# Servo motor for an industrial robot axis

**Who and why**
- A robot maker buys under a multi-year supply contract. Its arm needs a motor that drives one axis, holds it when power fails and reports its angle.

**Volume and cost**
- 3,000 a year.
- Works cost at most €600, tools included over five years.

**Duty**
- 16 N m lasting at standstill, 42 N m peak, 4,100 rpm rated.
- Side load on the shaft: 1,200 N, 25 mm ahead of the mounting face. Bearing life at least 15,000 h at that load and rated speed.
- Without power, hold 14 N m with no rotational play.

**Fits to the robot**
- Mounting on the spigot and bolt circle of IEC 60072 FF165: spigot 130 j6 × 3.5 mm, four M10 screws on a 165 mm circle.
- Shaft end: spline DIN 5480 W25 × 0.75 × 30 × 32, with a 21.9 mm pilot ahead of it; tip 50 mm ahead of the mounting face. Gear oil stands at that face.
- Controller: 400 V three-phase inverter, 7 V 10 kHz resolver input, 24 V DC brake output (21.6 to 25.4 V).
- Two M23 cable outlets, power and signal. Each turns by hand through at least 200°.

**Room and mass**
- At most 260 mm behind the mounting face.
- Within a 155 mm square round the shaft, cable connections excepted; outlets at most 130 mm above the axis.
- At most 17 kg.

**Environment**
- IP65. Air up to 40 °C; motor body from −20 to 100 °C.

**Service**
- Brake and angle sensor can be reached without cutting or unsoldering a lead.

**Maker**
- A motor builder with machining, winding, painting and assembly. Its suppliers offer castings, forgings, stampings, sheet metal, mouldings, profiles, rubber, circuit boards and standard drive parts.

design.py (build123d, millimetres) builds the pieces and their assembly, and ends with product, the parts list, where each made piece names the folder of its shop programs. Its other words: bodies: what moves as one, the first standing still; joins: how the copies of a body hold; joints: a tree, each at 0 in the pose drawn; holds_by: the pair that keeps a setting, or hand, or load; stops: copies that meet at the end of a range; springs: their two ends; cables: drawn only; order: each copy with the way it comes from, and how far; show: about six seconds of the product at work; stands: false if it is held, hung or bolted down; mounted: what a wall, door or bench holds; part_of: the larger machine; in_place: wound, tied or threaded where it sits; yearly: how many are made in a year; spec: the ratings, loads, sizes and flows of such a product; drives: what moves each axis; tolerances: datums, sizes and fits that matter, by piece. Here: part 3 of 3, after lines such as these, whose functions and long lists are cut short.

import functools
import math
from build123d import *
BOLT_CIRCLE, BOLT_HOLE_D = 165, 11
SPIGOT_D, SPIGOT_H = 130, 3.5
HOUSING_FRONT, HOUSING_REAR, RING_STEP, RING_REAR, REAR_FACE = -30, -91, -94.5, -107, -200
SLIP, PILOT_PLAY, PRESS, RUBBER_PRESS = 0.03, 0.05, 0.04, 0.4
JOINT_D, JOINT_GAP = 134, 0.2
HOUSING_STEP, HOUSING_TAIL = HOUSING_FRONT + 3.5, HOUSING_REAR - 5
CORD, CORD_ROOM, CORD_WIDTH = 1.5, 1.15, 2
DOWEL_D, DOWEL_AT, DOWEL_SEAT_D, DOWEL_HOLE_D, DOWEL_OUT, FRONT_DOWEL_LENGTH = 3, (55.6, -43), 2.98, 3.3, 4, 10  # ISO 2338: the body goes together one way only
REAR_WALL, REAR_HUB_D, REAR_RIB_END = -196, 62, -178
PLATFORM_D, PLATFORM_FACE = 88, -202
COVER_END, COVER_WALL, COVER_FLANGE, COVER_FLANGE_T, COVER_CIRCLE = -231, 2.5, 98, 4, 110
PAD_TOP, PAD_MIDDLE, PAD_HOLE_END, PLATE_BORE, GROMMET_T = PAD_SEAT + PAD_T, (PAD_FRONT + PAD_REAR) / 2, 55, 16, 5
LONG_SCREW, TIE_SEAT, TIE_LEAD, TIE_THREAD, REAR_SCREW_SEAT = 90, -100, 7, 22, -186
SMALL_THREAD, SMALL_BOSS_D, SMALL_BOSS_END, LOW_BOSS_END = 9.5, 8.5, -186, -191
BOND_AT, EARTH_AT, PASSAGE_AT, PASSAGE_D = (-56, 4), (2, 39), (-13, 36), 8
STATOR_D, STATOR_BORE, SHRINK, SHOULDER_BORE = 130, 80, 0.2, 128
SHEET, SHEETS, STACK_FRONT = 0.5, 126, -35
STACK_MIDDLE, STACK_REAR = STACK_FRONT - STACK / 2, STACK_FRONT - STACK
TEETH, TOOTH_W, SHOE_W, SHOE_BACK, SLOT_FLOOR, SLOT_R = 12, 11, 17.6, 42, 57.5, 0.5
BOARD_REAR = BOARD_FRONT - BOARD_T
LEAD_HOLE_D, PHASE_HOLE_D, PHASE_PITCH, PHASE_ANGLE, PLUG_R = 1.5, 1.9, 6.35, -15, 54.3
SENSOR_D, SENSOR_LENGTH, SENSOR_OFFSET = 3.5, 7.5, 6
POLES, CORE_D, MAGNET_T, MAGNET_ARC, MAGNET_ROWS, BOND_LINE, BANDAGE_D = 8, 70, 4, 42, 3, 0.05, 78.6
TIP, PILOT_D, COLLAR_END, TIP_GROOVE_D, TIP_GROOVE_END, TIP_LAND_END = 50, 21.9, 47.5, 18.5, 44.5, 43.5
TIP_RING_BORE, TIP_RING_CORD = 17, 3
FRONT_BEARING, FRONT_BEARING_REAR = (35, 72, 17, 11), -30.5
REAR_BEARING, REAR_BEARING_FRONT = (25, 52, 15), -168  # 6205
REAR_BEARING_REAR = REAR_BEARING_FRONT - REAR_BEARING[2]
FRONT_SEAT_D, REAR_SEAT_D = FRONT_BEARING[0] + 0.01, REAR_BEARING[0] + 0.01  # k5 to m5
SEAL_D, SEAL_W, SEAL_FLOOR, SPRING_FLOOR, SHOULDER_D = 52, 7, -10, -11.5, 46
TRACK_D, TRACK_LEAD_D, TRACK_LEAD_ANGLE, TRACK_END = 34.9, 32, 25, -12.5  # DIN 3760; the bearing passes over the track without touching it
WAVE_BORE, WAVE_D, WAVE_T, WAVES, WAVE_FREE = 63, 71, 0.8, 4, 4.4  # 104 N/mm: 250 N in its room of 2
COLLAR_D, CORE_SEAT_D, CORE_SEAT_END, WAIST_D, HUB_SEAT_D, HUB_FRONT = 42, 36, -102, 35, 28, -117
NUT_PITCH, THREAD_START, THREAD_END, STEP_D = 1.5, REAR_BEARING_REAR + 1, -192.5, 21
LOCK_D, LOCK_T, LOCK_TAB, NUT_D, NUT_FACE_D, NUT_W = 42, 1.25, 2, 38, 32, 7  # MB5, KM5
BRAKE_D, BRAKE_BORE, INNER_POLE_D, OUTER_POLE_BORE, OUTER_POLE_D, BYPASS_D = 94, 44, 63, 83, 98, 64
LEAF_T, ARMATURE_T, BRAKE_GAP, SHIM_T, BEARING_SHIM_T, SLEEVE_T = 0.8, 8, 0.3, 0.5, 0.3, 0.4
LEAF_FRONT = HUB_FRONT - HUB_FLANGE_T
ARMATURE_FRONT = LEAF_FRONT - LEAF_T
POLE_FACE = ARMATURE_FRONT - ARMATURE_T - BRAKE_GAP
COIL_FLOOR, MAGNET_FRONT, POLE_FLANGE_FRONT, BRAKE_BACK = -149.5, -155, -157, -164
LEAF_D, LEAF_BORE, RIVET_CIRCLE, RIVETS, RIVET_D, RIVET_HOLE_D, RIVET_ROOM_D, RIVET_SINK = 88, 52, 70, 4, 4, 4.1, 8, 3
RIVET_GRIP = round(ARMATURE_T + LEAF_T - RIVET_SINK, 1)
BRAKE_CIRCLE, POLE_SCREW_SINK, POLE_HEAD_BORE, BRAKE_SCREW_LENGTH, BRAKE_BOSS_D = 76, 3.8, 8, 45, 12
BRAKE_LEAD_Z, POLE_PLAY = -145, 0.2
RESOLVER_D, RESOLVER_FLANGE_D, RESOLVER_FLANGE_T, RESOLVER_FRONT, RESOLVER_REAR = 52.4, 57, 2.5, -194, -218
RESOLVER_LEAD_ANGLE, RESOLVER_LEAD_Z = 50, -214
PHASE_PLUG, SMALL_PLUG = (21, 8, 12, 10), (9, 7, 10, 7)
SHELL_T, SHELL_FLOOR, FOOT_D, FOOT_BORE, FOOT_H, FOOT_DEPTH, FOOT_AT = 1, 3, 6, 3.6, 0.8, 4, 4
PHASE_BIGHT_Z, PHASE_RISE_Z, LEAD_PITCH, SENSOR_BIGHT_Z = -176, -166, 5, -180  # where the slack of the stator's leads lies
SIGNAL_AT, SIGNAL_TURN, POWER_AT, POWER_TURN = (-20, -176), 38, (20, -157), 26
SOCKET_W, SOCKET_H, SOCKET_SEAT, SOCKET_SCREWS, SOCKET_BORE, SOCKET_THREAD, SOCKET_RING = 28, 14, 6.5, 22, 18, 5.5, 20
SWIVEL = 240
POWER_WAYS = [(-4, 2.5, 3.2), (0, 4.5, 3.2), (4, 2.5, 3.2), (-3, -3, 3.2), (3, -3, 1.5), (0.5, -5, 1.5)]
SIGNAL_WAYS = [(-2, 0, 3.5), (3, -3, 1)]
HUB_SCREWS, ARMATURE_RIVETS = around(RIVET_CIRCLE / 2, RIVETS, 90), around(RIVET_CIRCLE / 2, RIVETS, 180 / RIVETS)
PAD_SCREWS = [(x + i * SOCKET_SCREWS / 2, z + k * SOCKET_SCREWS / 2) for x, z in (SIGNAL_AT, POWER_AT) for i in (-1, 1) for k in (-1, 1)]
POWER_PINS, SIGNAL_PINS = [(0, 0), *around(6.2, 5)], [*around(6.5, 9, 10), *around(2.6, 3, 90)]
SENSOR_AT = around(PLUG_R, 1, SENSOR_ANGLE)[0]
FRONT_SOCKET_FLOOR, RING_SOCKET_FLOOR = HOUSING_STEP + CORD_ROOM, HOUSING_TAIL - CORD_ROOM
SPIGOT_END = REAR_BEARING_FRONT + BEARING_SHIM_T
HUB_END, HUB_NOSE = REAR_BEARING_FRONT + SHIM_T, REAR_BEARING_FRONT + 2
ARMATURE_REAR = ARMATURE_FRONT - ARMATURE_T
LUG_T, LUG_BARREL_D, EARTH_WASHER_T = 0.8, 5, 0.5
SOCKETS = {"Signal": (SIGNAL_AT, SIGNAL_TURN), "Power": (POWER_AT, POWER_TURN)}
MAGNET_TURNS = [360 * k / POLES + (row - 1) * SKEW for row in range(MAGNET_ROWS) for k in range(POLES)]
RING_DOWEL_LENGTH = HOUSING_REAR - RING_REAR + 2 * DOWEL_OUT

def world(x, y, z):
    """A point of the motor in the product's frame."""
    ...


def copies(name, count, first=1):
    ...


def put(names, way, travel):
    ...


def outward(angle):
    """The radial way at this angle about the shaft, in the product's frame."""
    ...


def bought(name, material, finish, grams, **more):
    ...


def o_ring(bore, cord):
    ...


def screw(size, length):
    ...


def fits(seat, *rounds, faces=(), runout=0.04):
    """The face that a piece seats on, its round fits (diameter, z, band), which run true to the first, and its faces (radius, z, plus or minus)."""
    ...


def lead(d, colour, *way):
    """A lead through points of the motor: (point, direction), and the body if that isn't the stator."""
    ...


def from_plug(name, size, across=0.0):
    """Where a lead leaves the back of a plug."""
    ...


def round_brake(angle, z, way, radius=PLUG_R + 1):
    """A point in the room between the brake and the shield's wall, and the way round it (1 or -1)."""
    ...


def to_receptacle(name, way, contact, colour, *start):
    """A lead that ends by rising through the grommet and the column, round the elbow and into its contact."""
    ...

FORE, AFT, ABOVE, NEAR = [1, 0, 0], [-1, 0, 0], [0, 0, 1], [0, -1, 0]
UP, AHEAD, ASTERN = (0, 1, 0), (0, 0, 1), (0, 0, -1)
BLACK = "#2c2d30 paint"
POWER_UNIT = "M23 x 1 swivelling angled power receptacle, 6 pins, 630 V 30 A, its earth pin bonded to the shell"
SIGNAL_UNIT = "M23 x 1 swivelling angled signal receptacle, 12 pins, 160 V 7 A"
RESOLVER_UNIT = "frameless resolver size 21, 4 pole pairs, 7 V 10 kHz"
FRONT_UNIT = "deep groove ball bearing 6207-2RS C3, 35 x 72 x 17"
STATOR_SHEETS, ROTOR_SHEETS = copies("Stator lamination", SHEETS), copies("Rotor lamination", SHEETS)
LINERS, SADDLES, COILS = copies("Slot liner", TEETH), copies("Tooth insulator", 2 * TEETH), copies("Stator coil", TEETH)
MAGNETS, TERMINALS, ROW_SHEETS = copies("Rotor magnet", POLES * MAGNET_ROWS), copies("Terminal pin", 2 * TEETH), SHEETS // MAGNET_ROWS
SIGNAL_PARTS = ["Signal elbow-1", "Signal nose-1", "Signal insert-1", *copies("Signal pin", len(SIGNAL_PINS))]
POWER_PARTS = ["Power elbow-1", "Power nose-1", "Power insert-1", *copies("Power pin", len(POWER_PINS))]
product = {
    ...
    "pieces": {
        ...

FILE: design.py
        "Rotor bandage": bought("glass fibre and epoxy banding tape, wound 0.3 thick", "glass fibre epoxy", "#b9a45c plastic", 8),
        "Front bearing inner ring": bought(FRONT_UNIT, "bearing steel 100Cr6", "steel", 90),
        "Front bearing outer ring": bought(FRONT_UNIT, "bearing steel 100Cr6", "steel", 200),
        "Rear bearing inner ring": {"bought": "BEARING 6205"},  # the sealed type, 2RS C3
        "Rear bearing outer ring": {"bought": "BEARING 6205"},
        "Wave spring": bought(f"bearing preload wave spring {WAVE_BORE} x {WAVE_D} x {WAVE_T}, {WAVES} waves, free height {WAVE_FREE}, 250 N at 2", "spring steel", "spring steel", 5.5, flexible=True),
        "Shaft seal": bought("radial shaft seal DIN 3760 A 35 x 52 x 7", "rubber FKM", "#8f2622 rubber", 14),
        "Hub key": bought("parallel key DIN 6885 A 8 x 7 x 32", "steel C45", "steel", 13),
        "Core key": bought("parallel key DIN 6885 A 6 x 6 x 56", "steel C45", "steel", 15),
        "Gap shim": bought("shim ring DIN 988 25 x 35 x 0.5", "spring steel", "spring steel", 2),  # picked from 0.3 to 0.7, after gauging hub and brake body
        "Bearing shim": bought("shim ring DIN 988 42 x 52 x 0.3", "spring steel", "spring steel", 1.7),  # picked from 0.1 to 0.5
        "Lock washer": bought("tab washer DIN 5406 MB5", "steel DC01", "steel", 5),
        "Shaft nut": bought("slotted lock nut DIN 981 KM5, M25 x 1.5", "steel C45", "steel", 28,
                            threads=[{"male": False, "d": REAR_BEARING[0], "pitch": NUT_PITCH, "from": [0, 0, 0], "to": [0, 0, NUT_W]}]),
        "Brake magnet": bought("NdFeB N35SH ring magnet 93 x 63.2 x 2, ground, with four holes, for a brake of 22 N m", "NdFeB", "nickel", 53),
        "Brake coil": bought("brake coil 24 V 20 W, 820 turns of 0.375 wire, 29.4 ohm, taped and potted, with two leads, for a holding brake of 22 N m", "copper", "copper", 190),
        "Hub screw, thread lock": screw(4, 6),
        "Signal clamping grommet": bought("slit cable clamp insert 18, with 2 holes", "silicone", "black rubber", 0.8),
        "Power clamping grommet": bought("slit cable clamp insert 18, with 6 holes", "silicone", "black rubber", 0.8),
        "Armature rivet": {"bought": f"RIVET {RIVET_D}x{RIVET_GRIP}"},
        "Resolver stator": bought(RESOLVER_UNIT, "steel", "steel", 200),
        "Resolver rotor": bought(RESOLVER_UNIT, "steel", "copper", 75),
        "Resolver clamp": bought("synchro flange clamp for M3", "stainless steel 303", "stainless steel", 2),
        "Tail washer": bought("shaft end washer 5.3 x 20 x 4, tempered", "steel C45", "blackened steel", 9),
        "Earth lug": bought("insulated ring terminal DIN 46237, M4, 2.5 mm2", "copper", "tin", 1.2),
        "Bonding lug": bought("ring terminal DIN 46234, M4, 4 mm2, with a black sleeve", "copper", "black plastic", 4),  # its lead belongs to the robot
        "Signal flange": bought(SIGNAL_UNIT, "zinc", BLACK, 32),
        "Signal elbow": bought(SIGNAL_UNIT, "zinc", BLACK, 68),
        "Signal nose": bought(SIGNAL_UNIT, "brass", "nickel", 9),
        "Signal insert": bought(SIGNAL_UNIT, "PA6-GF30 V0", "#e0cc96 plastic", 5),
        "Signal pin": bought(SIGNAL_UNIT, "brass", "gold", 0.2),
        "Power flange": bought(POWER_UNIT, "zinc", BLACK, 32),
        "Power elbow": bought(POWER_UNIT, "zinc", BLACK, 68),
        "Power nose": bought(POWER_UNIT, "brass", "nickel", 9),
        "Power insert": bought(POWER_UNIT, "PA6-GF30 V0", "#7d1512 plastic", 5),
        "Power pin": bought(POWER_UNIT, "brass", "gold", 0.6),
        "Rating label": bought("self-adhesive polyester label 65 x 36, blank", "PET", "#cfcac4 plastic", 0.5),
        "Warning label": bought("self-adhesive triangular label 25, blank", "PET", "#e2b91c plastic", 0.1),
        "Body O-ring": o_ring(STATOR_D, CORD),
        "Cover O-ring": o_ring(PLATFORM_D, CORD),
        "Receptacle O-ring": o_ring(SOCKET_RING, CORD),
        "Spline O-ring": o_ring(TIP_RING_BORE, TIP_RING_CORD),
        "Front dowel": {"bought": f"ISO2338 {DOWEL_D}x{FRONT_DOWEL_LENGTH}"},
        "Ring dowel": {"bought": f"ISO2338 {DOWEL_D}x{RING_DOWEL_LENGTH}"},
        "Tie screw": screw(6, LONG_SCREW),
        "Rear screw, thread lock": screw(6, LONG_SCREW),  # 8 N m: 7 kN on a whole seat of 44 mm2
        "Cover screw, thread lock": screw(4, 12),
        "Pole screw, thread lock": {**screw(4, 10), "material": "stainless steel 304", "finish": "stainless steel"},  # steel screws would short the magnet
        "Brake screw, thread lock": screw(5, BRAKE_SCREW_LENGTH),
        "Brake washer": {"bought": "ISO7089 M5"},
        "Tail screw, thread lock": screw(5, 12),
        "Clamp screw, thread lock": screw(3, 10),
        "Earth screw": screw(4, 8),
        "Earth washer": bought("serrated lock washer DIN 6798 A 4.3", "spring steel", "zinc steel", 0.14),
        "Receptacle screw, thread lock": screw(3, 14),
    },
    "bodies": {
        "stator": ["Front shield-1"],
        "rotor": ["Shaft-1", "Spline O-ring-1", *copies("Balance ring", 2), *ROTOR_SHEETS, *MAGNETS, "Rotor bandage-1", "Front bearing inner ring-1", "Rear bearing inner ring-1",
                  "Core key-1", "Hub key-1", "Gap shim-1", "Lock washer-1", "Shaft nut-1", "Brake hub-1", *copies("Hub screw, thread lock", RIVETS), "Resolver rotor-1", "Tail washer-1", "Tail screw, thread lock-1"],
        "armature": ["Brake armature-1", "Brake spring-1", *copies("Armature rivet", RIVETS)],
        "signal elbow": SIGNAL_PARTS,
        "power elbow": POWER_PARTS,
    },
    "joins": [
        *[[a, b, "glue"] for sheets in (STATOR_SHEETS, ROTOR_SHEETS) for a, b in zip(sheets, sheets[1:])],  # bonding varnish
        *[[sheet, "Stator housing-1", "press"] for sheet in STATOR_SHEETS[:math.ceil((STACK_FRONT - HOUSING_TAIL) / SHEET)]],  # shrunk in
        *[[sheet, "Shaft-1", "press"] for sheet in ROTOR_SHEETS],
        *[[ring, "Shaft-1", "press"] for ring in (*copies("Balance ring", 2), "Front bearing inner ring-1", "Rear bearing inner ring-1")],
        *[[liner, coil, "glue"] for liner, coil in zip(LINERS, COILS)],  # impregnating resin
        *[[coil, saddle, "tie"] for coil, saddle in zip(2 * COILS, SADDLES)],  # wound over them
        *[join for k, terminal in enumerate(TERMINALS) for join in
          ([terminal, SADDLES[TEETH + k // 2], "glue"], [terminal, COILS[k // 2], "solder"], [terminal, "Connection board-1", "solder"])],
        *[["Stator potting-1", coil, "glue"] for coil in COILS],
        ["Phase header-1", "Connection board-1", "solder"],
        ["Sensor socket-1", "Connection board-1", "glue"],
        ["Brake socket-1", "Brake outer pole-1", "glue"],
        ["Resolver socket-1", "Resolver stator-1", "glue"],
        ["Front dowel-1", "Front shield-1", "press"],
        ["Ring dowel-1", "Terminal ring-1", "press"],
        *[[rivet, "Brake spring-1", "stake"] for rivet in copies("Armature rivet", RIVETS)],
        ["Temperature sensor-1", "Stator potting-1", "glue"],
        *[[magnet, ROTOR_SHEETS[k // POLES * ROW_SHEETS + ROW_SHEETS // 2], "glue"] for k, magnet in enumerate(MAGNETS)],
        *[["Rotor bandage-1", magnet, "glue"] for magnet in MAGNETS],
        ["Shaft seal-1", "Front shield-1", "press"],
        *[[key, "Shaft-1", "press"] for key in ("Core key-1", "Hub key-1")],
        ["Brake coil-1", "Brake outer pole-1", "glue"],
        ["Lead guard-1", "Brake outer pole-1", "glue"],
        *[[f"{name} clamping grommet-1", "Rear shield-1", "press"] for name in SOCKETS],
        ["Rating label-1", "Stator housing-1", "glue"],
        ["Warning label-1", "Rear shield-1", "glue"],
    ],
    "joints": [
        {"name": "shaft", "type": "hinge", "on": "stator", "moves": "rotor", "at": world(0, 0, 0), "axis": FORE},
        {"name": "brake", "type": "slide", "on": "rotor", "moves": "armature", "at": world(0, 0, ARMATURE_FRONT), "axis": AFT, "range": [0, BRAKE_GAP]},
        {"name": "signal swivel", "type": "hinge", "on": "stator", "moves": "signal elbow", "at": world(SIGNAL_AT[0], PAD_TOP + SOCKET_H, SIGNAL_AT[1]), "axis": ABOVE,
         "range": [SIGNAL_TURN - SWIVEL, SIGNAL_TURN], "holds_by": ["Signal flange-1", "Signal elbow-1"]},
        {"name": "power swivel", "type": "hinge", "on": "stator", "moves": "power elbow", "at": world(POWER_AT[0], PAD_TOP + SOCKET_H, POWER_AT[1]), "axis": ABOVE,
         "range": [POWER_TURN - 45, POWER_TURN - 45 + SWIVEL], "holds_by": ["Power flange-1", "Power elbow-1"]},
    ],
    "stops": [
        {"joint": "brake", "at": 0, "between": ["Brake spring-1", "Brake hub-1"]},
        {"joint": "brake", "at": BRAKE_GAP, "between": ["Brake armature-1", "Brake outer pole-1"]},
    ],
    "springs": [
        {"copy": "Brake spring-1", "from": ["rotor", world(*HUB_SCREWS[0], LEAF_FRONT - LEAF_T / 2)], "to": ["armature", world(*ARMATURE_RIVETS[0], LEAF_FRONT - LEAF_T / 2)]},
    ],
    "drives": [
        # 16 N m is the lasting torque at standstill; it falls with speed. The brake is worked by its own magnet, coil and spring.
        {"joint": "shaft", "by": ["Stator coil-1", "Rotor magnet-1"], "rated": 16, "peak": 42, "speed": 4100 * 6, "brake": True},
    ],
    # The inverter, the brake supply and the stop circuit are in the robot's controller; they reach the motor through the two receptacles.
    # Motor rail: 3 x 400 V from the inverter, 16 A at standstill, 49 A peak; three power pins, 2.5 mm2 leads, phase plug, board, four coils a phase in star (270 V at 4100 rpm).
    # Protective earth: the centre power pin, which is bonded to its shell, a 2.5 mm2 lead, the earth screw in the rear shield. Shells, plate and shield are screwed together on bare faces.
    # Brake rail: 24 V DC, 0.82 A from the controller's brake output, which the stop circuit cuts; two power pins, 0.5 mm2 leads (red to plus), brake plug, brake coil.
    # Resolver: 7 V 10 kHz, 50 mA from the inverter's resolver input; six signal pins, one cable of three twisted pairs, resolver plug.
    # Temperature sensor: 2 mA from the same input; two signal pins, one double-sleeved twin lead, sensor plug.
    # Each receptacle comes with its leads crimped on; their inner contacts are latched into the plugs once they have been threaded.
    # The leads to the stator run outside the guard to a bight behind the brake, which gives the slack to plug them while the rear unit still stands 45 off.
    "cables": [
        *[to_receptacle("Power", way, contact, colour, from_plug("Phase", PHASE_PLUG, (k - 1) * PHASE_PITCH),
                        round_brake(3 * k + 6, PHASE_BIGHT_Z + k * LEAD_PITCH, 1), round_brake(48, PHASE_RISE_Z + k * LEAD_PITCH, 1))
          for k, (way, contact, colour) in enumerate(zip(POWER_WAYS, POWER_PINS[3:0:-1], ("brown", "black", "grey")))],
        to_receptacle("Power", POWER_WAYS[3], POWER_PINS[0], "green", ((EARTH_AT[0] + 13, EARTH_AT[1], LOW_BOSS_END + LUG_BARREL_D / 2), (1, 0, 0)), ((26, 44, -178), (0, 0.5, 1))),
        *[to_receptacle("Power", way, contact, colour, from_plug("Brake", SMALL_PLUG, side), ((12 - side, 53, -132), ASTERN), ((13 - side, 53 + side, -147), ASTERN))
          for way, contact, colour, side in zip(POWER_WAYS[4:], POWER_PINS[:3:-1], ("red", "blue"), (1, -1))],
        *[lead(1.5, colour, ((side, OUTER_POLE_BORE / 2, BRAKE_LEAD_Z), UP), ((side, OUTER_POLE_D / 2 + FOOT_H, BRAKE_LEAD_Z), UP)) for colour, side in (("red", 0.8), ("blue", -0.8))],
        to_receptacle("Signal", SIGNAL_WAYS[0], (0, 0), "grey", from_plug("Resolver", SMALL_PLUG), ((-1, 36, RESOLVER_LEAD_Z), (-1, 0, 0)), ((*PASSAGE_AT, PLATFORM_FACE), AHEAD), ((*PASSAGE_AT, REAR_WALL + 2), AHEAD)),
        to_receptacle("Signal", SIGNAL_WAYS[1], SIGNAL_PINS[6], "white", from_plug("Sensor", SMALL_PLUG), round_brake(175, SENSOR_BIGHT_Z, -1), round_brake(135, -170, -1)),
        lead(1, "white", ((*SENSOR_AT, STACK_REAR - SENSOR_OFFSET - SENSOR_LENGTH), ASTERN), ((*SENSOR_AT, BOARD_REAR), ASTERN)),
    ],
    "order": [
        {"group": "wound stator", "steps": [
            {"put": STATOR_SHEETS[:1]}, *[put(sheet, AFT, 5) for sheet in STATOR_SHEETS[1:]],
            put(LINERS, AFT, 75), put(SADDLES[:TEETH], FORE, 10), put(SADDLES[TEETH:], AFT, 10), put(TERMINALS, AFT, 15),
            {"put": COILS, "in_place": "wound"}, put("Temperature sensor-1", AFT, 15), {"put": ["Stator potting-1"], "in_place": "poured"},
            put("Connection board-1", AFT, 10), put(["Phase header-1", "Sensor socket-1"], AFT, 10)]},
        {"group": "stator", "steps": [{"put": ["Stator housing-1"]}, put("@wound stator", AFT, 85)]},  # then both pilots are finished
        {"group": "brake rotor", "steps": [
            {"put": ["Brake armature-1"]}, put("Brake spring-1", FORE, 10), put(copies("Armature rivet", RIVETS), FORE, 15),
            put("Brake hub-1", FORE, 55), put(copies("Hub screw, thread lock", RIVETS), AFT, 20)]},
        {"group": "brake body", "steps": [
            {"put": ["Brake inner pole-1"]}, put("Brake magnet-1", FORE, 30), put("Pole sleeve-1", FORE, 30), put("Brake outer pole-1", FORE, 30),
            put(copies("Pole screw, thread lock", 4), AFT, 20), put("Brake coil-1", FORE, 20), put("Brake socket-1", ABOVE, 10)]},  # then both pole faces are ground
        {"group": "front bearing", "steps": [{"put": ["Front bearing inner ring-1", "Front bearing outer ring-1"]}]},
        {"group": "rotor stack", "steps": [{"put": ROTOR_SHEETS[:1]}, *[put(sheet, AFT, 5) for sheet in ROTOR_SHEETS[1:]]]},
        # The magnets are set between the ribs unmagnetised; the bandaged rotor is magnetised with its eight poles in one pulse, and balanced.
        {"group": "rotor", "steps": [
            {"put": ["Shaft-1"]}, put("Balance ring-1", AFT, 190), put("Core key-1", ABOVE, 10), put("@rotor stack", AFT, 190),
            *[put(magnet, outward(turn), 10) for magnet, turn in zip(MAGNETS, MAGNET_TURNS)], put("Balance ring-2", AFT, 130), {"put": ["Rotor bandage-1"], "in_place": "wound"},
            put("@front bearing", FORE, 85), put("Hub key-1", ABOVE, 10), put("@brake rotor", AFT, 105), put("Gap shim-1", AFT, 55)]},
        # Bearing and brake are fitted in the open shield, and the brake's gap is checked with a feeler before the guard goes on.
        {"group": "rear unit", "steps": [
            {"put": ["Rear shield-1"]}, put("Earth lug-1", FORE, 85), put("Earth washer-1", FORE, 85), put("Earth screw-1", FORE, 95),
            put(["Rear bearing inner ring-1", "Rear bearing outer ring-1"], FORE, 80), put("Bearing shim-1", FORE, 65), put("@brake body", FORE, 65),
            put(copies("Brake washer", 4), AFT, 20), put(copies("Brake screw, thread lock", 4), AFT, 65),
            put([f"{name} clamping grommet-1" for name in SOCKETS], ABOVE, 10), put(copies("Receptacle O-ring", 2), ABOVE, 10),
            put("Connector plate-1", ABOVE, 10), put(copies("Receptacle O-ring", 2, first=3), ABOVE, 10),
            put(["Power flange-1", "Signal flange-1"], ABOVE, 20), put(copies("Receptacle screw, thread lock", len(PAD_SCREWS)), ABOVE, 20), put(POWER_PARTS, ABOVE, 20), put(SIGNAL_PARTS, ABOVE, 20),
            put("Brake plug-1", FORE, 45), put("@rotor", FORE, 115), put("Lock washer-1", AFT, 40), put("Shaft nut-1", AFT, 40), put("Lead guard-1", FORE, 195)]},
        {"group": "ring", "steps": [{"put": ["Terminal ring-1"]}, put("Ring dowel-1", AFT, 25)]},
        {"put": ["Front shield-1"]}, put("Front dowel-1", AFT, 10), put("Body O-ring-1", AFT, 10), put("@stator", AFT, 15),
        put("Body O-ring-2", AFT, 35), put("@ring", AFT, 45), put(copies("Tie screw", 4), AFT, 100),
        put("Wave spring-1", AFT, 120), put("Body O-ring-3", AFT, 25), put(["Phase plug-1", "Sensor plug-1"], AFT, 15),
        put("@rear unit", AFT, 190), put(copies("Rear screw, thread lock", 4), AFT, 110),
        put("Shaft seal-1", FORE, 65), {"put": ["Spline O-ring-1"], "in_place": "opened"},  # stretched over the pilot
        put(["Resolver stator-1", "Resolver rotor-1"], AFT, 30), put("Tail washer-1", AFT, 10), put("Tail screw, thread lock-1", AFT, 20),

        put(copies("Resolver clamp", 3), AFT, 25), put(copies("Clamp screw, thread lock", 3), AFT, 30),
        put("Resolver socket-1", outward(RESOLVER_LEAD_ANGLE), 10), put("Resolver plug-1", outward(RESOLVER_LEAD_ANGLE + 90), 15),
        put("Cover O-ring-1", AFT, 30), put("Rear cover-1", AFT, 30), put(copies("Cover screw, thread lock", 4), AFT, 40),
        put("Bonding lug-1", AFT, 35), put("Earth washer-2", AFT, 40), put("Earth screw-2", AFT, 40), put("Rating label-1", ABOVE, 10), put("Warning label-1", NEAR, 10),
    ],
    "show": [
        {"move": {"shaft": 720}, "seconds": 2.2}, {"move": {"brake": BRAKE_GAP}, "seconds": 0.5}, {"move": {"brake": 0}, "seconds": 0.5},
        {"move": {"shaft": -360}, "seconds": 2.4}, {"move": {"brake": BRAKE_GAP}, "seconds": 0.4},
    ],
    "tolerances": {  # the spigot's band is j6
        "Front shield": fits((0, 68, 0), (SPIGOT_D, SPIGOT_H / 2, "js6"), (FRONT_BEARING[1], FRONT_BEARING_REAR + 5, "H6"), (JOINT_D, HOUSING_FRONT + 2, "H7"), (SEAL_D, SEAL_FLOOR + 4, "H8"),
                             faces=[(68, HOUSING_FRONT, 0.03), (66, FRONT_SOCKET_FLOOR, 0.03), (34, SPRING_FLOOR, 0.05)]),
        "Stator housing": fits((0, 68, HOUSING_FRONT), (STATOR_D, STACK_MIDDLE, "H6"), (JOINT_D - PILOT_PLAY, HOUSING_FRONT + 2, "h6"), (JOINT_D - PILOT_PLAY, HOUSING_REAR - 2, "h6"),
                               faces=[(66, HOUSING_STEP, 0.03), (68, HOUSING_REAR, 0.03), (66, HOUSING_TAIL, 0.03)]),
        "Terminal ring": fits((0, 68, HOUSING_REAR), (JOINT_D, HOUSING_REAR - 2, "H7"), (STATOR_D - PILOT_PLAY, RING_REAR - 1.5, "h6"), faces=[(66, RING_SOCKET_FLOOR, 0.03), (68, RING_REAR, 0.05)]),
        "Rear shield": fits((0, 68, RING_REAR), (STATOR_D, RING_REAR - 2.5, "H7"), (REAR_BEARING[1], REAR_BEARING_REAR + 5, "H6"), (RESOLVER_D, PLATFORM_FACE + 5, "H7"),
                            faces=[(66, RING_REAR - CORD_ROOM, 0.03), (28.5, BRAKE_BACK, 0.03), (24.5, REAR_BEARING_REAR, 0.03)]),
        "Shaft": fits((0, -19, FRONT_BEARING_REAR), (FRONT_SEAT_D, FRONT_BEARING_REAR + 5, "js5"), (REAR_SEAT_D, REAR_BEARING_REAR + 7, "js5"),
                      (CORE_SEAT_D + PRESS, STACK_MIDDLE, "h6"), (TRACK_D, SEAL_FLOOR + 4, "h8"), faces=[(16, HUB_FRONT, 0.05)], runout=0.02),
        "Brake inner pole": {"datums": [[0, -30, BRAKE_BACK]], "features": [{"at": [0, -27, POLE_FACE], "place": 0.015}, {"at": [0, -44, POLE_FLANGE_FRONT], "place": 0.02}, {"at": [0, -24, SPIGOT_END], "place": 0.03}]},
        "Brake outer pole": {"datums": [[0, -44, MAGNET_FRONT]], "features": [{"at": [0, -44, POLE_FACE], "place": 0.015}]},
        "Brake armature": {"datums": [[0, -25, ARMATURE_FRONT]], "features": [{"at": [0, -25, ARMATURE_REAR], "place": 0.02}]},
        "Brake hub": {"datums": [[0, -15, HUB_END]], "features": [{"at": [0, -25, LEAF_FRONT], "place": 0.02}, {"at": [0, -25, HUB_FRONT], "place": 0.05}]},
    },
    "spec": {"grams": 15000, "size": [TIP - COVER_END, None, None], "volts": 400, "ip": 65, "rpm": 4100, "celsius": [-20, 100],
             "mates": [["Front shield-1", f"PCD {BOLT_CIRCLE}"]],
             "loads": [{"joint": "shaft", "newton_metres": 42}, {"on": "Shaft-1", "newtons": 1200, "way": [0, 0, -1], "at": world(0, 0, 25)}]},
}
